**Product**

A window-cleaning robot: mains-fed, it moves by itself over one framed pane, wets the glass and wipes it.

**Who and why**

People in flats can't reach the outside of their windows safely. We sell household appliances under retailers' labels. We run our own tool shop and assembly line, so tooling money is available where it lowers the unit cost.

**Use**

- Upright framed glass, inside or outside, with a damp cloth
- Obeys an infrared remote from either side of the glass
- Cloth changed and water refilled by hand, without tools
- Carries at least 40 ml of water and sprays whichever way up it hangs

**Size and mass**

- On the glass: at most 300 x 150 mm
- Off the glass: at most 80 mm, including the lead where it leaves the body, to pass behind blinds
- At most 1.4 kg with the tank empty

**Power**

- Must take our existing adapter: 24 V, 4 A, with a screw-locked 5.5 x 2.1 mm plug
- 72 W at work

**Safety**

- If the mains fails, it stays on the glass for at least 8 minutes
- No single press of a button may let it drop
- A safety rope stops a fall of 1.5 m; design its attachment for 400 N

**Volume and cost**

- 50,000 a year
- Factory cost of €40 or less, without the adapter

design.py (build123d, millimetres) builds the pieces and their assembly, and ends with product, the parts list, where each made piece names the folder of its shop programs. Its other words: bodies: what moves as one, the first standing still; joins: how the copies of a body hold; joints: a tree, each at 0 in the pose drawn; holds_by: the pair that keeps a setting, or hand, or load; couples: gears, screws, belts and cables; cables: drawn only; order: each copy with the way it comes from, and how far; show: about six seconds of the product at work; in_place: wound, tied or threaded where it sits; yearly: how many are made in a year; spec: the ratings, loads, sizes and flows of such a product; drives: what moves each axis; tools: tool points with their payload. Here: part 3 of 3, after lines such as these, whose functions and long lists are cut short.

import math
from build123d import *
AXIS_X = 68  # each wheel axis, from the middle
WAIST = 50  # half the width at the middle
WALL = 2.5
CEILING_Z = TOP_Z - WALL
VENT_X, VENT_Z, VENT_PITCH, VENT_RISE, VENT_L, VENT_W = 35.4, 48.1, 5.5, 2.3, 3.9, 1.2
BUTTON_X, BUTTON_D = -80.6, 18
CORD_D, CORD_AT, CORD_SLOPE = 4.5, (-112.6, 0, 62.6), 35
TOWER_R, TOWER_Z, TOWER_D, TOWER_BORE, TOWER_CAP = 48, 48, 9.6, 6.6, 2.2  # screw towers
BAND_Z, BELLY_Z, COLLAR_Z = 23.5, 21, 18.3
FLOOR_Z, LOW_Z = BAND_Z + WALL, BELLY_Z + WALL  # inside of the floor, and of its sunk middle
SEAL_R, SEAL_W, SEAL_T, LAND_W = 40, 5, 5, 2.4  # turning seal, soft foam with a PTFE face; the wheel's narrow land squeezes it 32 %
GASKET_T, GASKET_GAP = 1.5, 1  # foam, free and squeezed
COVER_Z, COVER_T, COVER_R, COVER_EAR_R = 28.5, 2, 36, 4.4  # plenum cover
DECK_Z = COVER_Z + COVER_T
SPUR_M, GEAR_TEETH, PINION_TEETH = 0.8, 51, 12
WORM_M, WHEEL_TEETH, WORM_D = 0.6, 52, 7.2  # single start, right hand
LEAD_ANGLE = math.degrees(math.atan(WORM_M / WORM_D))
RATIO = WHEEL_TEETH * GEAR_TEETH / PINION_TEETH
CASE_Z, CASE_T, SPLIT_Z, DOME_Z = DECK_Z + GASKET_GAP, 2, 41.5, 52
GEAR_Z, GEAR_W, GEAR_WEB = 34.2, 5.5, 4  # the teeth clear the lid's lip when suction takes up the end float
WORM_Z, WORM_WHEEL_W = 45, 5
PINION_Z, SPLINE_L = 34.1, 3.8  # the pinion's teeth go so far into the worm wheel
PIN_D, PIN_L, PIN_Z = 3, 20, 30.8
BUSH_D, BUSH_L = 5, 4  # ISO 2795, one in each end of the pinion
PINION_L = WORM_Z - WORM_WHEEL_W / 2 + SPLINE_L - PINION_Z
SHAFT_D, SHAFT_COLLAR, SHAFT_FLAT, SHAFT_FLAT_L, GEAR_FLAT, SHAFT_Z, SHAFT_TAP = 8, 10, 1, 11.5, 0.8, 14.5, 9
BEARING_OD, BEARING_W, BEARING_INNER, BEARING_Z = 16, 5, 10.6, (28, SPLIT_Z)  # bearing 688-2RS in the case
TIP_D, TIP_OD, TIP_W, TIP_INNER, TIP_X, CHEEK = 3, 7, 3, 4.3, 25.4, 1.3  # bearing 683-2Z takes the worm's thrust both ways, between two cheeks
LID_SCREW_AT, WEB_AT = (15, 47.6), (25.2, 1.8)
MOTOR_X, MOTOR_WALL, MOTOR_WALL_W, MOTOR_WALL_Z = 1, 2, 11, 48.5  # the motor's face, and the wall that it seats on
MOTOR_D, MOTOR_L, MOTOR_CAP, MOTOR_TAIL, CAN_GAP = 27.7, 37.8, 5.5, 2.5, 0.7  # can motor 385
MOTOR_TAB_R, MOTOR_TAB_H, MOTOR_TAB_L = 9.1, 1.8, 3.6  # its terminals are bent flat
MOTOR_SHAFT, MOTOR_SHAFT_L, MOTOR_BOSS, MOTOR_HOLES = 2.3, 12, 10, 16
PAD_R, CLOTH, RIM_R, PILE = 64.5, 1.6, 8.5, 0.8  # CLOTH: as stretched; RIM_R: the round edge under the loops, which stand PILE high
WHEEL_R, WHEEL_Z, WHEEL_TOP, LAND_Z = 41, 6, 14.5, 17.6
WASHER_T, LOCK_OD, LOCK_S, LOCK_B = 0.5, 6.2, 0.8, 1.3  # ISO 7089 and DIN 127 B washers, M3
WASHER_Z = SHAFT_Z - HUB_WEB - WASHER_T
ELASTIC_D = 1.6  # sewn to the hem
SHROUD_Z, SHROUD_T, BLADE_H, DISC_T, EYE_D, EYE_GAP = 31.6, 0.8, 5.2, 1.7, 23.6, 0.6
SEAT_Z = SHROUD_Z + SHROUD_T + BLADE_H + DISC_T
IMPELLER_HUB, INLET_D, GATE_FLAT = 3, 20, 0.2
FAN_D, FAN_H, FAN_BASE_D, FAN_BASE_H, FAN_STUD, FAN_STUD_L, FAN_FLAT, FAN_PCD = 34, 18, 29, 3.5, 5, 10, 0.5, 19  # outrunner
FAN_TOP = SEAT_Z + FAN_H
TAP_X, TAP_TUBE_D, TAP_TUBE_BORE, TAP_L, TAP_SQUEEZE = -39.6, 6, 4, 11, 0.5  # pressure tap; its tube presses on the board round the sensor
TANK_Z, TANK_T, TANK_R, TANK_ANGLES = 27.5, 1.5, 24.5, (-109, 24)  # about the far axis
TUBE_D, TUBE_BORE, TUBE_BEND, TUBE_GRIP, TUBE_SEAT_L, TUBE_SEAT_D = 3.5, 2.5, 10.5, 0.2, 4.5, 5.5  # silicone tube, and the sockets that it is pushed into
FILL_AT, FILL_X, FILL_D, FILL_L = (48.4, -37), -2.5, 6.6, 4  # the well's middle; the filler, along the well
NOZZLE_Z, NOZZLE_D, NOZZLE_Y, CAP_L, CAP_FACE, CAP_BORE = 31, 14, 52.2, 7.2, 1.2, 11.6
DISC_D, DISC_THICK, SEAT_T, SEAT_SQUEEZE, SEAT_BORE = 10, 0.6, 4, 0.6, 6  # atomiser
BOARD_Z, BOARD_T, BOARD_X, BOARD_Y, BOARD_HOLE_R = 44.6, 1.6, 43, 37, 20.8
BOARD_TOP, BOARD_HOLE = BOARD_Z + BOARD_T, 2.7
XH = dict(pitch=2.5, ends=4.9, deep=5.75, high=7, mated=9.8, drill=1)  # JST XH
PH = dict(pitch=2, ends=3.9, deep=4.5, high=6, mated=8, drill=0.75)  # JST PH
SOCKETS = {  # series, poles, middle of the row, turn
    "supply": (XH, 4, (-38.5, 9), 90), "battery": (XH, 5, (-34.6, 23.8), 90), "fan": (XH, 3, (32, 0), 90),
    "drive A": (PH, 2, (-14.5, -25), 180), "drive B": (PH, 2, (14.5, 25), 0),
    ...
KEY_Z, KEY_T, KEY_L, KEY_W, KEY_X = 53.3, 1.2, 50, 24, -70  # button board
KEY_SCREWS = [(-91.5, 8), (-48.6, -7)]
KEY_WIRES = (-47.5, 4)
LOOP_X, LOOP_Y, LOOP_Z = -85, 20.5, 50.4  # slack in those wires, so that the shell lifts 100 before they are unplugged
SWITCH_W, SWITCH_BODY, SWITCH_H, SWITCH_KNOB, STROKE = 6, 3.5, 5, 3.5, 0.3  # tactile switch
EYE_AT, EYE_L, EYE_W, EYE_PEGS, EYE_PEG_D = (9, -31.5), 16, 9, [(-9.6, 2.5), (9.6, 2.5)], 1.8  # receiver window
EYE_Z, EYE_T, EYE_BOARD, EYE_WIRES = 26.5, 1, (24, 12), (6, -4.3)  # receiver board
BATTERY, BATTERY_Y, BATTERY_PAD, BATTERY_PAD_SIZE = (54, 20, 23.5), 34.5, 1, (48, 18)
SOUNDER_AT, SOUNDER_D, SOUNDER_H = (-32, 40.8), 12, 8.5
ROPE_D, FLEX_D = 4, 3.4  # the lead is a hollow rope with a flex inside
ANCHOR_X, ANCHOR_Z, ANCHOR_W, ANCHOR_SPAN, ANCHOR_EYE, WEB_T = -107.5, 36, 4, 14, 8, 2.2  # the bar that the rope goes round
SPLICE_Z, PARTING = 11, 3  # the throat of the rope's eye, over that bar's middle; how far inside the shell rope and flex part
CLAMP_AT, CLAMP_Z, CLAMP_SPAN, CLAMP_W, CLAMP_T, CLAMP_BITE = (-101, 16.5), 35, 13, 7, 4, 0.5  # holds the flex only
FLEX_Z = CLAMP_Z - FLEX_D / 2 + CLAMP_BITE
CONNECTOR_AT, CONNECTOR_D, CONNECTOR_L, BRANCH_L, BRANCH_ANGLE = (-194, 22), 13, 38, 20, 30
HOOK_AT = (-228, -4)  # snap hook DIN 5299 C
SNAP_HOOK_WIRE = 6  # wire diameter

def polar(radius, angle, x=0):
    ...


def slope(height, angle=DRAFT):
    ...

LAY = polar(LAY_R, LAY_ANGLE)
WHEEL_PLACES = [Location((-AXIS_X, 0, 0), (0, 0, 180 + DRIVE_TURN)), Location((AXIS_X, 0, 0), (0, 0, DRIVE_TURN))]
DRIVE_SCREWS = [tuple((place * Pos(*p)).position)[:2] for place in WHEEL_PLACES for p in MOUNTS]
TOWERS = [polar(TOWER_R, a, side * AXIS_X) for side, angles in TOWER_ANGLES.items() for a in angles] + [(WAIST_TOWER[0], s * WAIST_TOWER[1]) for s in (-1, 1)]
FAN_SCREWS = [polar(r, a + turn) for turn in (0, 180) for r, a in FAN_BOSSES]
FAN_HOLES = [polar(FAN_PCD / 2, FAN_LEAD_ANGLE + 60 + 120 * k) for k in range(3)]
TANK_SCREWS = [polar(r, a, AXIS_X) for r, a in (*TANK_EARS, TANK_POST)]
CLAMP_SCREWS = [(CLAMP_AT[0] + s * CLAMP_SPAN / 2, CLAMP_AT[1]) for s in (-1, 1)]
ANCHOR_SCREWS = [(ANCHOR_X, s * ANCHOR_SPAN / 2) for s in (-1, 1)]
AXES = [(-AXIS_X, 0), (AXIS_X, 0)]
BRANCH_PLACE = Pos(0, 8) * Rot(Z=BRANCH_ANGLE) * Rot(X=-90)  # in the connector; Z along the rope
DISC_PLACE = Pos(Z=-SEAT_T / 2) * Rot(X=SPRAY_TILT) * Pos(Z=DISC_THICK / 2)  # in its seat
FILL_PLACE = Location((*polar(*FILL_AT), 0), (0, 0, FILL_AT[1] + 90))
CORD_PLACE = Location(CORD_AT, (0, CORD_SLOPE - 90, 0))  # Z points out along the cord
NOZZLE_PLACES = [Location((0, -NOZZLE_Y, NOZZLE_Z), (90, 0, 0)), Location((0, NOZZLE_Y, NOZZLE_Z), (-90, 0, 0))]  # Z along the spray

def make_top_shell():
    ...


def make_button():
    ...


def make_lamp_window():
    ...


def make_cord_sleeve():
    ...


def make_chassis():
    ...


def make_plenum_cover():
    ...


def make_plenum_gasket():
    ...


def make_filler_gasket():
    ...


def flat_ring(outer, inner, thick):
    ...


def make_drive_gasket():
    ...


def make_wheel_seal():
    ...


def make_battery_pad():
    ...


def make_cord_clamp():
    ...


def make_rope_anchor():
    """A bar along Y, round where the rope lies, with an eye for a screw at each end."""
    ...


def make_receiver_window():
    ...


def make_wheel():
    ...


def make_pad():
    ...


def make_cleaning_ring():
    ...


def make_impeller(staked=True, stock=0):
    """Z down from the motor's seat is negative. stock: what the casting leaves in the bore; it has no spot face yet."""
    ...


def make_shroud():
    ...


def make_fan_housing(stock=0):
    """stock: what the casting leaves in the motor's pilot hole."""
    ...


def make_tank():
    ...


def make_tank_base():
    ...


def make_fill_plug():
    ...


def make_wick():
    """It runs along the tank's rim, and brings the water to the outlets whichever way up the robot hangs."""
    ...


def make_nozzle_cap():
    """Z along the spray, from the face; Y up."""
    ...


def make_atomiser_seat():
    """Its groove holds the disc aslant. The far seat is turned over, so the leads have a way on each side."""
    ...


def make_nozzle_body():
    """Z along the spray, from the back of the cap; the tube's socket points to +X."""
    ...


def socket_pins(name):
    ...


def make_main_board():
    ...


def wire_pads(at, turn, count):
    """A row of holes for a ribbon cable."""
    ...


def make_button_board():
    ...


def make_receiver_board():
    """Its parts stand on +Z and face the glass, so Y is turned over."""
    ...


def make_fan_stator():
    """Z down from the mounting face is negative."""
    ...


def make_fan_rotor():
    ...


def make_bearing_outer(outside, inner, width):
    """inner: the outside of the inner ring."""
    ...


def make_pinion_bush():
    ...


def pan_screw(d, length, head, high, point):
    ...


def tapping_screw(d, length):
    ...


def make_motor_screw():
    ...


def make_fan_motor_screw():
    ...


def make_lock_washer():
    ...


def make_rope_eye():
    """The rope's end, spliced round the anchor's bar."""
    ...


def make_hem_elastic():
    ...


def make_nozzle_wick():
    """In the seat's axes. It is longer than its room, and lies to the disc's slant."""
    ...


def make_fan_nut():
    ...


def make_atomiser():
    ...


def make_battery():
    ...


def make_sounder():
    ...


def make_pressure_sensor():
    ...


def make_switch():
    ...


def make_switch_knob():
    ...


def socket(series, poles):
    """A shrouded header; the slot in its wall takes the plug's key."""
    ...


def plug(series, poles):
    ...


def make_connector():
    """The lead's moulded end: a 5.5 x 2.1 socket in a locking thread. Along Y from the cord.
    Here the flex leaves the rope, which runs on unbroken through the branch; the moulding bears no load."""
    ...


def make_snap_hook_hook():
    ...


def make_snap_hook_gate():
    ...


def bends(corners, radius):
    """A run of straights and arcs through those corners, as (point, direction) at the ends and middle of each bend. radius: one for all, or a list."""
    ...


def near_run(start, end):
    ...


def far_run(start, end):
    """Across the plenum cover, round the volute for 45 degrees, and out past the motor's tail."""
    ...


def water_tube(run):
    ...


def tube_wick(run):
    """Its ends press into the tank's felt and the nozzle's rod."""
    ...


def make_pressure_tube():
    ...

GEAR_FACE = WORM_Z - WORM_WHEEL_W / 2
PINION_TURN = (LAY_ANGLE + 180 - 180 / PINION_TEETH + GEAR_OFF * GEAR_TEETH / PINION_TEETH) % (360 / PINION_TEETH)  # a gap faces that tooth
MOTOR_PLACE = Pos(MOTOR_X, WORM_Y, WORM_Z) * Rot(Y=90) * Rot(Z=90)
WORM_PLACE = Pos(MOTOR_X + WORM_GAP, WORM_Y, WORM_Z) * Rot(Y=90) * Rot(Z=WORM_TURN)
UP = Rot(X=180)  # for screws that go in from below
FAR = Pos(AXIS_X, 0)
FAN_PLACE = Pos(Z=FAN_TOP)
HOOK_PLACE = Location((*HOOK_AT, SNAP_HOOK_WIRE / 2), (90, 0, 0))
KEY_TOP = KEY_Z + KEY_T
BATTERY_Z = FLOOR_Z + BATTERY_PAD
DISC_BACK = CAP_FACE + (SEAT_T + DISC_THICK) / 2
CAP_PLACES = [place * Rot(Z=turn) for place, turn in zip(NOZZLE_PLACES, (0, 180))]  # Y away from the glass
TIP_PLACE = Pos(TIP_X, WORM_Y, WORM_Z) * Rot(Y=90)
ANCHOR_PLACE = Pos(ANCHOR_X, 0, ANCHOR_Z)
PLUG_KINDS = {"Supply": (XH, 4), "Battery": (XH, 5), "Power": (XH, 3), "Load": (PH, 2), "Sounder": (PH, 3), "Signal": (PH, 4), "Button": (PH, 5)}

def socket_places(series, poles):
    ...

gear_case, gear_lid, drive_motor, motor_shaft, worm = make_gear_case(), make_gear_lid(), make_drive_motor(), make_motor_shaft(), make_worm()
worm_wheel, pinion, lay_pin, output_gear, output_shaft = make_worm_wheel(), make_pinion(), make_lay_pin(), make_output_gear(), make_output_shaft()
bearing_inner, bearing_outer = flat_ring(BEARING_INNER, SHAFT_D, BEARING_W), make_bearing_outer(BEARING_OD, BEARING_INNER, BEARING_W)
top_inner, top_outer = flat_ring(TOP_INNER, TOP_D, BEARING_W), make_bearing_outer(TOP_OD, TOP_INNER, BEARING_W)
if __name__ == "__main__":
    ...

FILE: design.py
    tip_inner, tip_outer = flat_ring(TIP_INNER, TIP_D, TIP_W), make_bearing_outer(TIP_OD, TIP_INNER, TIP_W)
    pinion_bush, drive_gasket, wheel_seal, hem_elastic, nozzle_wick = make_pinion_bush(), make_drive_gasket(), make_wheel_seal(), make_hem_elastic(), make_nozzle_wick()
    wheel, cleaning_ring, pad = make_wheel(), make_cleaning_ring(), make_pad()
    nozzle_cap, nozzle_body, atomiser_seat, atomiser = make_nozzle_cap(), make_nozzle_body(), make_atomiser_seat(), make_atomiser()
    shell_screw, drive_screw, long_screw, short_screw = tapping_screw(2.9, 9.5), tapping_screw(2.9, 28), tapping_screw(2.6, 10), tapping_screw(2.6, 8)
    small_screw, fan_motor_screw = tapping_screw(2.6, 6.5), make_fan_motor_screw()
    motor_screw, wheel_screw, wheel_washer = make_motor_screw(), pan_screw(3, 10, 5.6, 2.4, False), flat_ring(7, 3.2, WASHER_T)
    lock_washer, clamp_screw, anchor_screw = make_lock_washer(), tapping_screw(2.6, 12), tapping_screw(2.9, 16)
    assembly = Compound(children=[
        make_chassis(),  # Chassis-1
        make_top_shell(),  # Top shell-1
        Pos(BUTTON_X, 0) * make_button(),  # Button-1
        make_lamp_window(),  # Lamp window-1
        make_cord_sleeve(),  # Cord sleeve-1
        Pos(*CLAMP_AT, CLAMP_Z) * make_cord_clamp(),  # Cord clamp-1
        ANCHOR_PLACE * make_rope_anchor(),  # Rope anchor-1
        ANCHOR_PLACE * make_rope_eye(),  # Rope eye-1
        Pos(Z=COVER_Z - GASKET_GAP) * make_plenum_gasket(),  # Plenum gasket-1
        make_plenum_cover(),  # Plenum cover-1
        *[w * Pos(Z=DECK_Z) * drive_gasket for w in WHEEL_PLACES],  # Drive gasket
        *[w * gear_case for w in WHEEL_PLACES],  # Gear case
        *[w * gear_lid for w in WHEEL_PLACES],  # Gear lid
        *[w * MOTOR_PLACE * drive_motor for w in WHEEL_PLACES],  # Drive motor
        *[w * MOTOR_PLACE * motor_shaft for w in WHEEL_PLACES],  # Motor shaft
        *[w * WORM_PLACE * worm for w in WHEEL_PLACES],  # Worm
        *[w * Pos(*LAY, GEAR_FACE) * Rot(Z=PINION_TURN) * worm_wheel for w in WHEEL_PLACES],  # Worm wheel
        *[w * Pos(*LAY, PINION_Z) * Rot(Z=PINION_TURN) * pinion for w in WHEEL_PLACES],  # Pinion
        *[w * Pos(*LAY, PINION_Z + z) * pinion_bush for w in WHEEL_PLACES for z in (0, PINION_L - BUSH_L)],  # Pinion bush
        *[w * Pos(*LAY, PIN_Z) * lay_pin for w in WHEEL_PLACES],  # Lay pin
        *[w * Pos(Z=GEAR_Z) * output_gear for w in WHEEL_PLACES],  # Output gear
        *[w * output_shaft for w in WHEEL_PLACES],  # Output shaft
        *[w * Pos(Z=BEARING_Z[0]) * bearing_inner for w in WHEEL_PLACES],  # Bearing inner ring
        *[w * Pos(Z=BEARING_Z[0]) * bearing_outer for w in WHEEL_PLACES],  # Bearing outer ring
        *[w * Pos(Z=BEARING_Z[1]) * top_inner for w in WHEEL_PLACES],  # Top bearing inner ring
        *[w * Pos(Z=BEARING_Z[1]) * top_outer for w in WHEEL_PLACES],  # Top bearing outer ring
        *[w * TIP_PLACE * tip_inner for w in WHEEL_PLACES],  # Worm bearing inner ring
        *[w * TIP_PLACE * tip_outer for w in WHEEL_PLACES],  # Worm bearing outer ring
        *[w * Pos(Z=BELLY_Z - SEAL_T) * wheel_seal for w in WHEEL_PLACES],  # Wheel seal
        *[w * wheel for w in WHEEL_PLACES],  # Wheel
        *[w * cleaning_ring for w in WHEEL_PLACES],  # Cleaning ring
        *[w * pad for w in WHEEL_PLACES],  # Pad
        *[w * Pos(Z=2 * RIM_R + ELASTIC_D / 2 - 0.2) * hem_elastic for w in WHEEL_PLACES],  # Hem elastic
        make_fan_housing(),  # Fan housing-1
        FAN_PLACE * make_fan_stator(),  # Fan stator-1
        FAN_PLACE * make_fan_rotor(),  # Fan rotor-1
        Pos(Z=SEAT_Z) * make_impeller(),  # Impeller-1

        Pos(Z=SHROUD_Z) * make_shroud(),  # Shroud-1
        Pos(Z=SEAT_Z - IMPELLER_HUB) * UP * make_fan_nut(),  # Fan nut-1
        FAR * make_tank(),  # Tank-1
        FAR * make_tank_base(),  # Tank base-1
        FAR * Rot(Z=TANK_ANGLES[0]) * Pos(Z=TANK_Z + TANK_T) * make_wick(),  # Wick-1
        FAR * FILL_PLACE * Pos(FILL_X, 0, TANK_Z) * make_fill_plug(),  # Fill plug-1
        FAR * FILL_PLACE * Pos(Z=FLOOR_Z) * make_filler_gasket(),  # Filler gasket-1
        *[n * nozzle_cap for n in CAP_PLACES],  # Nozzle cap
        *[n * Pos(Z=-CAP_FACE) * atomiser_seat for n in CAP_PLACES],  # Atomiser seat
        *[n * Pos(Z=-CAP_FACE) * DISC_PLACE * atomiser for n in CAP_PLACES],  # Atomiser
        *[n * Pos(Z=-CAP_FACE) * nozzle_wick for n in CAP_PLACES],  # Nozzle wick
        *[n * Pos(Z=-CAP_L) * nozzle_body for n in NOZZLE_PLACES],  # Nozzle body
        water_tube(near_run),  # Near water tube-1
        water_tube(far_run),  # Far water tube-1
        tube_wick(near_run),  # Near tube wick-1
        tube_wick(far_run),  # Far tube wick-1
        Pos(TAP_X, 0, DECK_Z) * make_pressure_tube(),  # Pressure tube-1
        Pos(Z=BOARD_Z) * make_main_board(),  # Main board-1
        Pos(TAP_X, 0, BOARD_Z) * make_pressure_sensor(),  # Pressure sensor-1
        *[p * socket(XH, 4) for p in socket_places(XH, 4)],  # Supply socket
        *[p * plug(XH, 4) for p in socket_places(XH, 4)],  # Supply plug
        *[p * socket(XH, 5) for p in socket_places(XH, 5)],  # Battery socket
        *[p * plug(XH, 5) for p in socket_places(XH, 5)],  # Battery plug
        *[p * socket(XH, 3) for p in socket_places(XH, 3)],  # Power socket
        *[p * plug(XH, 3) for p in socket_places(XH, 3)],  # Power plug
        *[p * socket(PH, 2) for p in socket_places(PH, 2)],  # Load socket
        *[p * plug(PH, 2) for p in socket_places(PH, 2)],  # Load plug
        *[p * socket(PH, 3) for p in socket_places(PH, 3)],  # Sounder socket
        *[p * plug(PH, 3) for p in socket_places(PH, 3)],  # Sounder plug
        *[p * socket(PH, 4) for p in socket_places(PH, 4)],  # Signal socket
        *[p * plug(PH, 4) for p in socket_places(PH, 4)],  # Signal plug
        *[p * socket(PH, 5) for p in socket_places(PH, 5)],  # Button socket
        *[p * plug(PH, 5) for p in socket_places(PH, 5)],  # Button plug
        Pos(Z=KEY_Z) * make_button_board(),  # Button board-1
        Pos(BUTTON_X, 0, KEY_TOP) * make_switch(),  # Switch-1
        Pos(BUTTON_X, 0, KEY_TOP) * make_switch_knob(),  # Switch knob-1
        Pos(*EYE_AT) * make_receiver_window(),  # Receiver window-1
        Pos(*EYE_AT, EYE_Z + EYE_T) * UP * make_receiver_board(),  # Receiver board-1
        Pos(-AXIS_X, BATTERY_Y, FLOOR_Z) * make_battery_pad(),  # Battery pad-1
        Pos(-AXIS_X, BATTERY_Y, BATTERY_Z) * make_battery(),  # Battery-1
        Pos(*SOUNDER_AT, FLOOR_Z) * make_sounder(),  # Sounder-1
        Pos(*CONNECTOR_AT, CONNECTOR_D / 2) * make_connector(),  # Lead connector-1
        HOOK_PLACE * make_snap_hook_hook(),  # Snap hook-1
        HOOK_PLACE * make_snap_hook_gate(),  # Snap hook gate-1
        *[Pos(*p, TOWER_Z - TOWER_CAP) * UP * shell_screw for p in TOWERS],  # Shell screw
        *[Pos(*p, BELLY_Z) * UP * drive_screw for p in DRIVE_SCREWS],  # Drive screw
        *[w * Pos(*LID_SCREW_AT, SPLIT_Z + CASE_T) * short_screw for w in WHEEL_PLACES],  # Lid screw
        *[w * MOTOR_PLACE * Pos(s * MOTOR_HOLES / 2, 0, MOTOR_WALL) * motor_screw for w in WHEEL_PLACES for s in (-1, 1)],  # Motor screw
        *[w * Pos(Z=WASHER_Z) * wheel_washer for w in WHEEL_PLACES],  # Wheel washer
        *[w * Pos(Z=WASHER_Z - LOCK_S) * lock_washer for w in WHEEL_PLACES],  # Lock washer
        *[w * Pos(Z=WASHER_Z - LOCK_S) * UP * wheel_screw for w in WHEEL_PLACES],  # Wheel screw
        *[Pos(*p, FAN_TOP + WALL) * fan_motor_screw for p in FAN_HOLES],  # Fan motor screw
        *[Pos(*p, COVER_Z - TOWER_CAP) * UP * long_screw for p in FAN_SCREWS],  # Fan screw
        *[Pos(*p, BOARD_TOP) * short_screw for p in FAN_SCREWS],  # Board screw
        *[Pos(*p, TANK_Z - 1.8) * UP * short_screw for p in TANK_SCREWS],  # Tank screw
        *[Pos(*p, CLAMP_Z + CLAMP_T) * clamp_screw for p in CLAMP_SCREWS],  # Clamp screw
        *[Pos(*p, ANCHOR_Z + ANCHOR_EYE / 2) * anchor_screw for p in ANCHOR_SCREWS],  # Anchor screw
        *[Pos(*p, KEY_Z) * UP * small_screw for p in KEY_SCREWS],  # Button board screw
    ])


# ================================================================ wiring
def spot(place):
    return tuple(place.position)


def cable(d, finish, run):
    return {"d": d, "finish": finish, "through": [["body", list(point), list(way)] for point, way in run]}


def leads(name, d, colours, starts, height):
    """One wire for each pole of that plug: along its own corners, over at that height, and down into the plug."""
    top = BOARD_TOP + SOCKETS[name][0]["mated"]
    runs = [[*start, (*start[-1][:2], height), (*pin, height), (*pin, top)] if start[-1][2] < height else [*start, (*pin, height), (*pin, top)] for start, pin in zip(starts, socket_pins(name))]
    straight = lambda run: [p for k, p in enumerate(run) if k in (0, len(run) - 1) or (Vector(p) - Vector(run[k - 1])).get_angle(Vector(run[k + 1]) - Vector(p)) > 0.1]
    return [cable(d, colour + " plastic", bends(straight(run), 3.1 * d)) for run, colour in zip(runs, colours)]


def cord():
    """The rope with the flex inside it, from the connector over the arch and into the sleeve."""
    arch = [((*CONNECTOR_AT, CONNECTOR_D / 2), (0, -1, 0)), ((-188, 6, 4), (0.75, -0.66, 0)), ((-176, 0.5, 6.2), (0.88, -0.1, 0.46)), ((-167.5, 0, 13.3), (0.66, 0, 0.75)),
            ((-156, 0, 33.6), (0.36, 0, 0.93)), ((-146.7, 0, 54.9), (0.55, 0, 0.83)), ((-133, 0, 66.4), (0.93, 0, 0.37)), ((-122, 0, 67.4), (0.97, 0, -0.26))]
    return cable(CORD_D, "#6b6b6b fabric", arch + bends([CORD_AT, along_cord(PARTING)], 0))


def along_cord(depth):
    return spot(CORD_PLACE * Pos(Z=-depth))


def rope_tail():
    """The rope goes on alone to its eye."""
    return cable(ROPE_D, "#6b6b6b fabric", bends([along_cord(PARTING), along_cord(9.8), (ANCHOR_X + 1, 0, ANCHOR_Z + SPLICE_Z - 0.5)], 3.05 * ROPE_D))


def flex():
    """It leaves the rope inside the shell, and lies slack to its clamp."""
    x, y = CLAMP_AT
    return cable(FLEX_D, "black plastic", bends([along_cord(PARTING), along_cord(15), (x, 4, FLEX_Z), (x, y + CLAMP_W, FLEX_Z)], 3.05 * FLEX_D))


def rope():
    branch = Pos(*CONNECTOR_AT, CONNECTOR_D / 2) * BRANCH_PLACE
    x, y = HOOK_AT
    corners = [spot(branch * Pos(Z=BRANCH_L)), spot(branch * Pos(Z=BRANCH_L + 10)), (x, 51, SNAP_HOOK_WIRE / 2), (x, y + SNAP_HOOK_WIRE, SNAP_HOOK_WIRE / 2)]
    return cable(ROPE_D, "#6b6b6b fabric", bends(corners, 3.05 * ROPE_D))


def wiring():
    two, four = ("red", "black"), ("red", "black", "yellow", "white")
    high, low = CEILING_Z - 0.7, CEILING_Z - 2.3
    x, y = CLAMP_AT[0], CLAMP_AT[1] + CLAMP_W
    wires = leads("supply", 1.2, ("black", "black", "red", "red"), [[(x + s, y, FLEX_Z + k), (x + s + 1.5, y + 4.5 - k, FLEX_Z + k)] for k in (0.6, -0.6) for s in (-0.6, 0.6)], high)
    wires += leads("battery", 1.2, ("red", "red", "yellow", "black", "black"), [[(-AXIS_X + 21, BATTERY_Y + k, BATTERY_Z + BATTERY[2])] for k in (-5, -2.5, 0, 2.5, 5)], high)
    wires += leads("fan", 1.2, ("red", "yellow", "blue"), [[(FAN_BASE_D / 2 - 0.2, k, FAN_TOP - 1.8), (19, k, FAN_TOP - 1.8), (24, k, high)] for k in (-2.5, 0, 2.5)], high)
    for name, place in zip(("drive A", "drive B"), WHEEL_PLACES):
        tabs = [spot(place * MOTOR_PLACE * Pos(s * (MOTOR_TAB_R - MOTOR_TAB_L / 2), 0, 0.2 - MOTOR_L - MOTOR_TAB_H)) for s in (1, -1)]
        wires += leads(name, 1.1, two, [[(*tab[:2], WORM_Z + 1.4)] for tab in tabs], low)
    for name, side in (("near atomiser", -1), ("far atomiser", 1)):
        wires += leads(name, 0.6, two, [[(0.3 - DISC_D / 2, side * (NOZZLE_Y - DISC_BACK), NOZZLE_Z + k), (0.3 - DISC_D / 2, side * (BOARD_Y + 1.6 + k), NOZZLE_Z + k)] for k in (-0.4, 0.4)], low - 1.5)
    wires += leads("sounder", 0.8, two, [[(SOUNDER_AT[0] + s, SOUNDER_AT[1] - 1, FLOOR_Z + SOUNDER_H)] for s in (-3.2, 3.2)], low - 0.8)
    loops = [(x, y, LOOP_X + 1.1 * k, LOOP_Y - 1.1 * k) for k, (x, y) in enumerate(wire_pads(KEY_WIRES, 90, 5))]
    wires += leads("button", 0.9, (*four, "green"), [[(x, y, KEY_Z), (x, y, LOOP_Z), (far, y, LOOP_Z), (far, back, LOOP_Z), (x - 4, back, LOOP_Z)] for x, y, far, back in loops], low)
    pads = wire_pads((EYE_AT[0] + EYE_WIRES[0], EYE_AT[1] + EYE_WIRES[1]), 0, 4)
    wires += leads("receiver", 0.9, four, [[(*p, EYE_Z + EYE_T), (*p, 35), (p[0], -BOARD_Y - 1.2, 41)] for p in pads], low - 1)
    return wires


# ================================================================ product
def made(name, material, finish, **more):
    return {name: {"folder": name.lower().replace(" ", "_"), "material": material, "finish": finish, **more}}


def bought(name, what, material, finish, grams, **more):
    return {name: {"bought": what, "material": material, "finish": finish, "grams": grams, **more}}


def copies(name, *numbers):
    return [f"{name}-{n}" for n in numbers]


def put(names, way=(0, 0, 1), travel=45, **more):
    return {"put": [names] if isinstance(names, str) else names, "from": list(way), "travel": travel, **more}


def tapped(d, pitch, start, end, male=False):
    return {"male": male, "d": d, "pitch": pitch, "from": list(start), "to": list(end)}


DOWN = (0, 0, -1)
DRIVES = [(1, "A", WHEEL_PLACES[0]), (2, "B", WHEEL_PLACES[1])]
ALL_SOCKETS = [c for kind, size in PLUG_KINDS.items() for c in copies(f"{kind} socket", *range(1, len(socket_places(*size)) + 1))]
ALL_PLUGS = [c.replace("socket", "plug") for c in ALL_SOCKETS]
CARRIED = {  # what the body carries, by count
    1: ["Chassis", "Top shell", "Lamp window", "Cord sleeve", "Cord clamp", "Rope anchor", "Rope eye", "Plenum gasket", "Plenum cover", "Fan housing", "Fan stator", "Tank", "Tank base", "Wick", "Fill plug",
        "Filler gasket", "Near water tube", "Far water tube", "Near tube wick", "Far tube wick", "Pressure tube", "Main board", "Pressure sensor", "Button board", "Switch", "Receiver window", "Receiver board",
        "Battery pad", "Battery", "Sounder", "Lead connector", "Snap hook", "Snap hook gate"],
    2: ["Drive gasket", "Gear case", "Gear lid", "Drive motor", "Lay pin", "Wheel seal", "Nozzle cap", "Atomiser seat", "Atomiser", "Nozzle wick", "Nozzle body",
        "Bearing outer ring", "Top bearing outer ring", "Worm bearing outer ring", "Lid screw", "Clamp screw", "Anchor screw", "Button board screw"],
    3: ["Fan motor screw", "Tank screw"],
    4: ["Motor screw", "Fan screw", "Board screw"],
    6: ["Shell screw", "Drive screw"],
}
DRIVE_RPM = 13000
DRIVE_MOTOR = f"small brushed DC motor 385, 24 V, {DRIVE_RPM} rpm, 8 mN m at 0.57 A, terminals bent flat"
FAN_MOTOR = "brushless outrunner blower motor 34 x 18, 4 poles, 2100 KV, 24000 rpm from 13.2 to 24 V, 2.8 A a phase, 47 W, two ball bearings, 5 mm shaft with a flat and an M5 end"
SNAP_HOOK = "snap hook DIN 5299 C 60 x 6, zinc steel, 120 kg"
SWITCH = "tactile switch 6 x 6 x 5, surface mount, 3.5 N"
LEAD_SET = "DC lead 24 V 5 A, four cores, inside a hollow polyester safety rope of 3 kN, with a screw-locked 5.5 x 2.1 socket on a moulded branch and a spliced eye"
SUCTION = 0.03  # bar
FALL = 400  # newtons, when the rope stops a drop of 1.5 m
TANK_MIDDLE = (*polar(39, sum(TANK_ANGLES) / 2, AXIS_X), 42)
WHITE, DARK, PURPLE = "#ececee plastic", "#58585a plastic", "#5a48b0 plastic"
STAINLESS = {"material": "stainless steel 304", "finish": "stainless steel"}  # A2, against the damp air from the pads
EFFICIENCY = 0.96 * slope(1, LEAD_ANGLE) / slope(1, LEAD_ANGLE + 3)  # spur stage, and a greased worm with a friction angle of 3 degrees
WHEEL_TORQUE, WHEEL_PEAK = (round(t * RATIO * EFFICIENCY, 2) for t in (0.008, 0.0138))  # motor at best efficiency, and at the bridge's 0.92 A limit


def along_motor(place):
    return tuple((place * Pos(X=1)).position - place.position)


def gearbox_steps(n, side, place):
    way = along_motor(place)
    rings = lambda name: [f"{name} inner ring-{n}", f"{name} outer ring-{n}"]
    return [
        {"group": f"worm {side}", "steps": [{"put": [f"Worm-{n}"]}, put(rings("Worm bearing"), way, 8)]},
        {"group": f"motor {side}", "steps": [{"put": [f"Drive motor-{n}", f"Motor shaft-{n}"]}, put(f"@worm {side}", way, 15)]},
        {"group": f"output {side}", "steps": [{"put": [f"Output shaft-{n}"]}, put(f"Output gear-{n}", travel=20), put(rings("Top bearing"), travel=10)]},
        {"group": f"layshaft {side}", "steps": [{"put": [f"Pinion-{n}"]}, put(f"Pinion bush-{2 * n - 1}", DOWN, 8), put(f"Pinion bush-{2 * n}", travel=8), put(f"Worm wheel-{n}", travel=10)]},
        {"group": f"gearbox {side}", "steps": [
            {"put": [f"Gear case-{n}"]}, put(rings("Bearing")), put(f"Lay pin-{n}"),
            put(f"@motor {side}", travel=30), put(copies("Motor screw", 2 * n - 1, 2 * n), way, 8),
            put(f"@output {side}"), put(f"@layshaft {side}"), put(f"Gear lid-{n}"), put(f"Lid screw-{n}")]},
    ]


def nozzle_steps(n, side):
    back = (0, -side, 0)
    return [{"group": f"atomiser {n}", "steps": [{"put": [f"Atomiser seat-{n}"]}, put(f"Atomiser-{n}", back, 6)]},
            {"group": f"nozzle {n}", "steps": [{"put": [f"Nozzle cap-{n}"]}, put(f"@atomiser {n}", back, 12), put(f"Nozzle wick-{n}", back, 12), put(f"Nozzle body-{n}", back, 16)]}]


product = {
    "name": "Twin-disc window-cleaning robot",
    "yearly": 50000,
    "pieces": {
        **made("Chassis", "ABS", DARK), **made("Top shell", "ABS", WHITE), **made("Button", "ABS", PURPLE), **made("Lamp window", "PC", "#232325 plastic"),
        **made("Cord sleeve", "rubber EPDM", "#4a4a4c rubber"), **made("Cord clamp", "PA6-GF30", "black plastic"), **made("Rope anchor", "PA6-GF30", "black plastic"),
        **made("Plenum gasket", "foam", "black foam"), **made("Drive gasket", "foam", "black foam"), **made("Filler gasket", "foam", "black foam"), **made("Battery pad", "foam", "black foam"),
        **made("Wheel seal", "foam", "black foam"),  # its rubbing face is laminated with PTFE film
        **made("Wick", "felt", "white felt"),  # polyester
        **made("Plenum cover", "ABS", "black plastic"), **made("Gear case", "zinc", "zinc"), **made("Gear lid", "PA6-GF30", "black plastic"),
        **made("Worm", "brass C360", "brass"), **made("Worm wheel", "acetal (POM)", "white plastic"), **made("Pinion", "sintered steel", "steel"), **made("Output gear", "sintered steel", "steel"),
        **made("Output shaft", "stainless steel 303", "stainless steel", threads=[tapped(3, 0.5, (0, 0, SHAFT_Z), (0, 0, SHAFT_Z + SHAFT_TAP))]),
        **made("Wheel", "acetal (POM)", "#303032 plastic"), **made("Cleaning ring", "ABS", "#303032 plastic"),
        **made("Pad", "fabric", "#8a8a8a fabric"),  # split microfibre, with a friction of 0.6 or more on damp glass
        **made("Fan housing", "aluminium A380", "aluminium"), **made("Impeller", "aluminium A380", "aluminium", set=True), **made("Shroud", "aluminium 5052-H32", "aluminium"),
        **made("Tank", "ABS", "#dfe3e6 plastic"), **made("Tank base", "ABS", "#dfe3e6 plastic"), **made("Fill plug", "silicone", "dark grey rubber"),
        **made("Nozzle cap", "ABS", PURPLE), **made("Nozzle body", "ABS", DARK), **made("Atomiser seat", "silicone", "grey rubber"), **made("Receiver window", "PC", "#3a1418 plastic"),
        **made("Main board", "FR4", "green"), **made("Button board", "FR4", "green"), **made("Receiver board", "FR4", "green"),
        **bought("Drive motor", DRIVE_MOTOR, "steel", "zinc steel", 75.2, threads=[tapped(2.5, 0.45, (s * MOTOR_HOLES / 2, 0, 0), (s * MOTOR_HOLES / 2, 0, -3.8)) for s in (-1, 1)]),
        **bought("Motor shaft", DRIVE_MOTOR, "steel", "steel", 0.5),
        **bought("Fan stator", FAN_MOTOR, "copper on silicon steel", "copper", 28, threads=[tapped(3, 0.5, (*p, 0), (*p, -FAN_BASE_H)) for p in FAN_HOLES]),
        **bought("Fan rotor", FAN_MOTOR, "aluminium and steel", "grey anodised", 23, threads=[tapped(FAN_STUD, 0.8, (0, 0, 0.5 - FAN_H - IMPELLER_HUB), (0, 0, -FAN_H - FAN_STUD_L), True)]),
        **bought("Atomiser", "piezo mesh atomiser disc 10 mm, 160 kHz, 1 W, with leads", "stainless steel", "stainless steel", 0.3),
        **bought("Near water tube", "silicone tube 2.5 x 3.5", "silicone", "clear", 0.3, tube=TUBE_D),
        **bought("Far water tube", "silicone tube 2.5 x 3.5", "silicone", "clear", 0.6, tube=TUBE_D),
        **bought("Near tube wick", "bonded polyester fibre wick 2.4, cut to length", "felt", "white felt", 0.08),
        **bought("Far tube wick", "bonded polyester fibre wick 2.4, cut to length", "felt", "white felt", 0.14),
        **bought("Nozzle wick", "bonded polyester fibre wick 4.8 x 9.5", "felt", "white felt", 0.05),
        **bought("Hem elastic", "round braided elastic 1.6, sewn on stretched", "fabric", "#8a8a8a fabric", 0.5),
        **bought("Pressure tube", "silicone tube 4 x 6", "silicone", "clear", 0.3, tube=TAP_TUBE_D),
        **bought("Pressure sensor", "absolute pressure sensor LPS22HB, 26 to 126 kPa, 3.3 V", "plastic", "black plastic", 0.01),
        **bought("Supply socket", "JST B4B-XH-A header, two poles a side, 6 A", "PA6", "white plastic", 0.5), **bought("Supply plug", "JST XHP-4 housing with crimped contacts, two poles a side, 6 A", "PA6", "white plastic", 0.5),
        **bought("Battery socket", "JST B5B-XH-A header, two poles a side, 6 A", "PA6", "white plastic", 0.6), **bought("Battery plug", "JST XHP-5 housing with crimped contacts, two poles a side, 6 A", "PA6", "white plastic", 0.6),
        **bought("Power socket", "JST B3B-XH-A header, 3 A", "PA6", "white plastic", 0.4), **bought("Power plug", "JST XHP-3 housing with crimped contacts, 3 A", "PA6", "white plastic", 0.4),
        **bought("Load socket", "JST B2B-PH-K header, 2 A", "PA6", "white plastic", 0.2), **bought("Load plug", "JST PHR-2 housing with crimped contacts, 2 A", "PA6", "white plastic", 0.2),
        **bought("Sounder socket", "JST B3B-PH-K header, 2 A", "PA6", "white plastic", 0.25), **bought("Sounder plug", "JST PHR-3 housing with two crimped contacts, 2 A", "PA6", "white plastic", 0.2),
        **bought("Signal socket", "JST B4B-PH-K header, 2 A", "PA6", "white plastic", 0.3), **bought("Signal plug", "JST PHR-4 housing with crimped contacts, 2 A", "PA6", "white plastic", 0.3),
        **bought("Button socket", "JST B5B-PH-K header, 2 A", "PA6", "white plastic", 0.4), **bought("Button plug", "JST PHR-5 housing with crimped contacts, 2 A", "PA6", "white plastic", 0.4),
        **bought("Switch", SWITCH, "plastic", "black plastic", 0.2), **bought("Switch knob", SWITCH, "plastic", "black plastic", 0.03),
        **bought("Battery", "lithium polymer pack 4S, 14.8 V, 650 mAh, 10 C, with protection board and thermistor", "foil pouch, lithium polymer", "#2a5db0 plastic", 60),
        **bought("Sounder", "magnetic buzzer 12 x 8.5, 3 V, 30 mA, with leads", "plastic", "black plastic", 2),
        **bought("Lead connector", LEAD_SET, "PVC", "#4a4a4c plastic", 18),
        **bought("Rope eye", "spliced and whipped eye of the lead's polyester rope, 3 kN", "fabric", "#6b6b6b fabric", 0.5),
        **bought("Lock washer", "spring lock washer M3, DIN 127 B, 3.1 x 6.2 x 0.8, A2", "stainless steel 304", "stainless steel", 0.11),
        **bought("Snap hook", SNAP_HOOK, "mild steel", "zinc steel", 21.8), **bought("Snap hook gate", SNAP_HOOK, "mild steel", "zinc steel", 6.2),
        **{f"{name} {ring} ring": {"bought": f"BEARING {size}"} for name, size in (("Bearing", 688), ("Top bearing", 686), ("Worm bearing", 683)) for ring in ("inner", "outer")},
        **bought("Lay pin", "hardened and ground precision shaft 3 f7 x 20", "bearing steel 100Cr6", "steel", 1.1),
        **bought("Pinion bush", "oil-filled sintered bronze bush ISO 2795 3 x 5 x 4", "sintered bronze", "bronze", 0.33),
        "Fan nut": {"bought": "ISO7040 M5", **STAINLESS}, "Anchor screw": {"bought": "TAPPING 2.9x16"},
        "Shell screw": {"bought": "TAPPING 2.9x9.5"}, "Drive screw": {"bought": "TAPPING 2.9x28"}, "Fan screw": {"bought": "TAPPING 2.6x10"}, "Clamp screw": {"bought": "TAPPING 2.6x12"},
        "Lid screw": {"bought": "TAPPING 2.6x8"}, "Board screw": {"bought": "TAPPING 2.6x8"}, "Tank screw": {"bought": "TAPPING 2.6x8"}, "Button board screw": {"bought": "TAPPING 2.6x6.5"},
        "Motor screw": {"bought": "ISO7380 M2.5x5"}, "Fan motor screw": {"bought": "ISO10642 M3x6", **STAINLESS},  # both come with a locking patch on the thread
        "Wheel screw": {"bought": "ISO7045 M3x10", **STAINLESS}, "Wheel washer": {"bought": "ISO7089 M3", **STAINLESS},
    },
    "bodies": {
        **{f"wheel {side}": [f"{name}-{n}" for name in ("Wheel", "Cleaning ring", "Pad", "Hem elastic", "Output shaft", "Output gear", "Wheel screw", "Wheel washer", "Lock washer",
                                                        "Bearing inner ring", "Top bearing inner ring")] for n, side, _ in DRIVES},
        "body": [c for count, names in CARRIED.items() for name in names for c in copies(name, *range(1, count + 1))] + ALL_SOCKETS + ALL_PLUGS,
        **{f"layshaft {side}": [f"Pinion-{n}", f"Worm wheel-{n}", *copies("Pinion bush", 2 * n - 1, 2 * n)] for n, side, _ in DRIVES},
        **{f"worm {side}": [f"Motor shaft-{n}", f"Worm-{n}", f"Worm bearing inner ring-{n}"] for n, side, _ in DRIVES},
        "fan": ["Fan rotor-1", "Impeller-1", "Shroud-1", "Fan nut-1"],
        "button": ["Button-1", "Switch knob-1"],
    },
    "joins": [
        *[[f"{a}-{n}", f"{b}-{n}", how] for n in (1, 2) for a, b, how in [
            ("Worm", "Motor shaft", "press"), ("Worm wheel", "Pinion", "press"), ("Output gear", "Output shaft", "press"), ("Lay pin", "Gear case", "press"),
            ("Bearing inner ring", "Output shaft", "press"), ("Top bearing inner ring", "Output shaft", "press"), ("Top bearing outer ring", "Gear lid", "press"), ("Worm bearing inner ring", "Worm", "press"),
            ("Cleaning ring", "Wheel", "snap"), ("Hem elastic", "Pad", "sew"), ("Nozzle body", "Nozzle cap", "glue")]],
        *[[bush, f"Pinion-{n}", "press"] for n in (1, 2) for bush in copies("Pinion bush", 2 * n - 1, 2 * n)],
        *[[f"Pad-{n}", f"Cleaning ring-{n}", "press"] for n in (1, 2)],  # stretched over it, and kept by its elastic hem
        *[[f"Wheel seal-{n}", "Chassis-1", "glue"] for n in (1, 2)],
        *[[f"Drive gasket-{n}", "Plenum cover-1", "glue"] for n in (1, 2)],
        ["Plenum gasket-1", "Chassis-1", "glue"], ["Filler gasket-1", "Chassis-1", "glue"], ["Battery pad-1", "Chassis-1", "glue"], ["Battery-1", "Battery pad-1", "glue"],
        ["Shroud-1", "Impeller-1", "stake"], ["Wick-1", "Tank base-1", "glue"], ["Fill plug-1", "Tank base-1", "press"],
        ["Tank-1", "Tank base-1", "weld"],  # ultrasonic, on a ridge that melts away and isn't drawn
        ["Near water tube-1", "Tank-1", "press"], ["Near water tube-1", "Nozzle body-1", "press"], ["Far water tube-1", "Tank-1", "press"], ["Far water tube-1", "Nozzle body-2", "press"],
        ["Pressure tube-1", "Plenum cover-1", "press"],
        ["Cord sleeve-1", "Top shell-1", "press"], ["Sounder-1", "Chassis-1", "glue"], ["Button-1", "Switch knob-1", "press"],
        ["Switch-1", "Button board-1", "solder"], ["Pressure sensor-1", "Main board-1", "solder"],
        *[[s, "Main board-1", "solder"] for s in ALL_SOCKETS],
        *[[p, s, "press"] for p, s in zip(ALL_PLUGS, ALL_SOCKETS)],  # kept by their contacts and a detent, and pulled by hand
    ],
    "joints": [
        # The wheels take turns as the pivot. Here wheel A stays on the glass, and the body swings about it while wheel B scrubs
        {"name": "wheel A", "type": "hinge", "on": "wheel A", "moves": "body", "at": [-AXIS_X, 0, GEAR_Z], "axis": [0, 0, -1]},
        {"name": "wheel B", "type": "hinge", "on": "body", "moves": "wheel B", "at": [AXIS_X, 0, GEAR_Z], "axis": [0, 0, 1]},
        *[{"name": f"layshaft {side}", "type": "hinge", "on": "body", "moves": f"layshaft {side}", "at": spot(place * Pos(*LAY, GEAR_FACE)), "axis": [0, 0, 1]} for _, side, place in DRIVES],
        *[{"name": f"worm {side}", "type": "hinge", "on": "body", "moves": f"worm {side}", "at": spot(place * MOTOR_PLACE), "axis": along_motor(place)} for _, side, place in DRIVES],
        {"name": "fan", "type": "hinge", "on": "body", "moves": "fan", "at": [0, 0, SEAT_Z], "axis": [0, 0, -1]},
        {"name": "button", "type": "slide", "on": "body", "moves": "button", "at": [BUTTON_X, 0, CEILING_Z], "axis": [0, 0, -1], "range": [0, STROKE], "holds_by": ["Switch-1", "Switch knob-1"]},  # the switch returns it and ends its stroke
    ],
    "couples": [
        *[{"follows": f"layshaft {side}", "drive": f"wheel {side}", "ratio": -GEAR_TEETH / PINION_TEETH, "between": [f"Pinion-{n}", f"Output gear-{n}"]} for n, side, _ in DRIVES],
        *[{"follows": f"worm {side}", "drive": f"layshaft {side}", "ratio": WHEEL_TEETH, "between": [f"Worm-{n}", f"Worm wheel-{n}"]} for n, side, _ in DRIVES],
    ],
    "drives": [
        *[{"joint": f"wheel {side}", "by": [f"Drive motor-{n}", f"Motor shaft-{n}"], "rated": WHEEL_TORQUE, "peak": WHEEL_PEAK, "speed": round(6 * DRIVE_RPM / RATIO)} for n, side, _ in DRIVES],
        {"joint": "fan", "by": ["Fan stator-1", "Fan rotor-1"], "rated": 0.015, "peak": 0.016, "speed": 6 * 24000},  # at 2.8 A a phase, and at its limit of 3
    ],
    "tools": [{"on": "Tank-1", "at": list(TANK_MIDDLE), "payload_kg": 0.048}],  # the water, at four fifths of the 60 ml tank
    # Rails: 24 V, 4 A from the adapter, by the lead to the supply plug and a 5 A fuse; it alone feeds the wheels' bridges, the atomisers and the charger.
    #   At work it gives 2.9 A, and 3.9 A with both bridges at their limit; the charger rests while the fan runs.
    #   VM, 24 V or 13.2 to 16.6 V, 3.6 A: from that rail or the battery, each through a diode; it feeds the fan and the 3.3 V, 0.3 A converter.
    # Battery: switch Q5 lets it in only while the controller holds it, from the fan's start to its stop; put away, the pack gives 40 uA.
    #   Charger U7, 0.28 A and then 16.6 V, fills it in three hours; leads "battery", with the thermistor's.
    # Drive motors A and B: H-bridges U3 and U4, limited to 0.92 A by their shunts; leads "drive A" and "drive B". A bridge shorts its idle motor, which holds the worm; no encoder.
    #   C32 and C33, at their sockets, quieten the brushes.
    # Fan: three-phase bridge U5, 8 A peak, which the controller commutates without sensors and limits to 3 A; leads "fan". It keeps its full speed on the battery.
    # Atomisers: Q1 and Q2 with their coils; leads "near atomiser" and "far atomiser". Sounder: Q3; leads "sounder".
    # Button, top lamps and the room side's infrared receiver: leads "button". The glass side's receiver and lamps: leads "receiver".
    # Gyro and pressure sensor: on the main board. The sensor is absolute and sees only the plenum; suction is its fall from the reading before the fan started.
    # A press of the button stops the wheels. The fan stops only on a long press, with the robot in the hand, since it would fall.
    "cables": [cord(), rope_tail(), flex(), rope(), *wiring()],  # the rope is 4.5 m long and spliced to its hook, and is drawn short
    "order": [
        *[step for drive in DRIVES for step in gearbox_steps(*drive)],
        {"group": "impeller", "steps": [{"put": ["Impeller-1"]}, put("Shroud-1", DOWN, 10)]},
        {"group": "blower", "steps": [{"put": ["Fan housing-1"]}, put(["Fan stator-1", "Fan rotor-1"], DOWN), put(copies("Fan motor screw", 1, 2, 3)), put("@impeller", DOWN), put("Fan nut-1", DOWN)]},  # then balanced
        {"group": "tank", "steps": [{"put": ["Tank base-1"]}, put("Wick-1"), put("Tank-1"), put("Fill plug-1", DOWN)]},
        *nozzle_steps(1, -1), *nozzle_steps(2, 1),
        {"group": "main board", "steps": [{"put": ["Main board-1"]}, put(ALL_SOCKETS), put("Pressure sensor-1", DOWN)]},
        {"group": "button board", "steps": [{"put": ["Button board-1"]}, put(["Switch-1", "Switch knob-1"]), put("Button-1")]},
        {"group": "shell", "steps": [{"put": ["Top shell-1"]}, put("Cord sleeve-1", DOWN), put("Lamp window-1", DOWN), put("@button board", DOWN), put(copies("Button board screw", 1, 2), DOWN)]},
        {"put": ["Chassis-1"]}, put("Receiver window-1"), put("Receiver board-1"), put("Plenum gasket-1"), put("Plenum cover-1"), put(copies("Drive gasket", 1, 2)),
        put("@blower"), put(copies("Fan screw", 1, 2, 3, 4), DOWN),
        put("Filler gasket-1"), put("@tank"), put(copies("Tank screw", 1, 2, 3), DOWN), put("@nozzle 1"), put("@nozzle 2"),
        {"put": ["Near tube wick-1", "Far tube wick-1"], "in_place": "threaded"}, {"put": ["Near water tube-1", "Far water tube-1"], "in_place": "threaded"}, put("Pressure tube-1"),
        put("@gearbox A"), put("@gearbox B"), put(copies("Drive screw", *range(1, 7)), DOWN),
        put("Sounder-1"), put("Battery pad-1"), put("Battery-1"), put("@main board"), put(copies("Board screw", 1, 2, 3, 4)),
        # The lead comes finished and tested. Its plug and eye are first passed through the shell's slot, and the slit sleeve is folded round it
        put("Lead connector-1"), put(["Snap hook-1", "Snap hook gate-1"]), put("Rope anchor-1"), {"put": ["Rope eye-1"], "in_place": "tied"}, put(copies("Anchor screw", 1, 2)),
        put("Cord clamp-1"), put(copies("Clamp screw", 1, 2)), put(ALL_PLUGS),
        put("@shell"), put(copies("Shell screw", *range(1, 7)), DOWN),
        put(copies("Wheel seal", 1, 2), DOWN), put(copies("Wheel", 1, 2), DOWN), put(copies("Wheel washer", 1, 2), DOWN),
        put(copies("Lock washer", 1, 2), DOWN), put(copies("Wheel screw", 1, 2), DOWN),
        *[step for n in (1, 2) for step in ({"group": f"mop {n}", "steps": [{"put": [f"Cleaning ring-{n}"]}, put(f"Pad-{n}", DOWN, 25), {"put": [f"Hem elastic-{n}"], "in_place": "tied"}]}, put(f"@mop {n}", DOWN, 25))],
    ],
    "show": [
        {"move": {"button": STROKE}, "seconds": 0.3},
        {"move": {"button": 0, "fan": 720}, "light": True, "seconds": 0.7},
        {"move": {"wheel A": -35, "wheel B": -360, "fan": 2160}, "seconds": 1.2},
        {"move": {"wheel A": 35, "wheel B": 360, "fan": 5040}, "seconds": 2.4},
        {"move": {"wheel A": 0, "wheel B": 0, "fan": 6480}, "seconds": 1.2},
    ],
    "spec": {
        "grams": 1250, "size": [None, 130, None], "volts": 24, "watts": 72,
        "loads": [*[{"joint": f"wheel {side}", "newton_metres": WHEEL_PEAK} for _, side, _ in DRIVES], {"in": "Plenum cover-1", "bar": SUCTION},
                  {"on": "Rope anchor-1", "newtons": FALL, "way": [0, 0, 1], "at": [ANCHOR_X, 0, ANCHOR_Z - ANCHOR_EYE / 2]}],
        "flows": [
            *[{"of": "air", "bar": SUCTION, "in": [*polar(30, 15, x), WHEEL_Z], "out": [VENT_X, -WAIST + 6, VENT_Z], "bore": 3} for x, _ in AXES],
            *[{"of": "water", "bar": 0.01, "in": list(TANK_MIDDLE), "out": spot(place * Pos(Z=-CAP_FACE - 0.5)), "bore": 0.8} for place in NOZZLE_PLACES],
        ],
    },
}
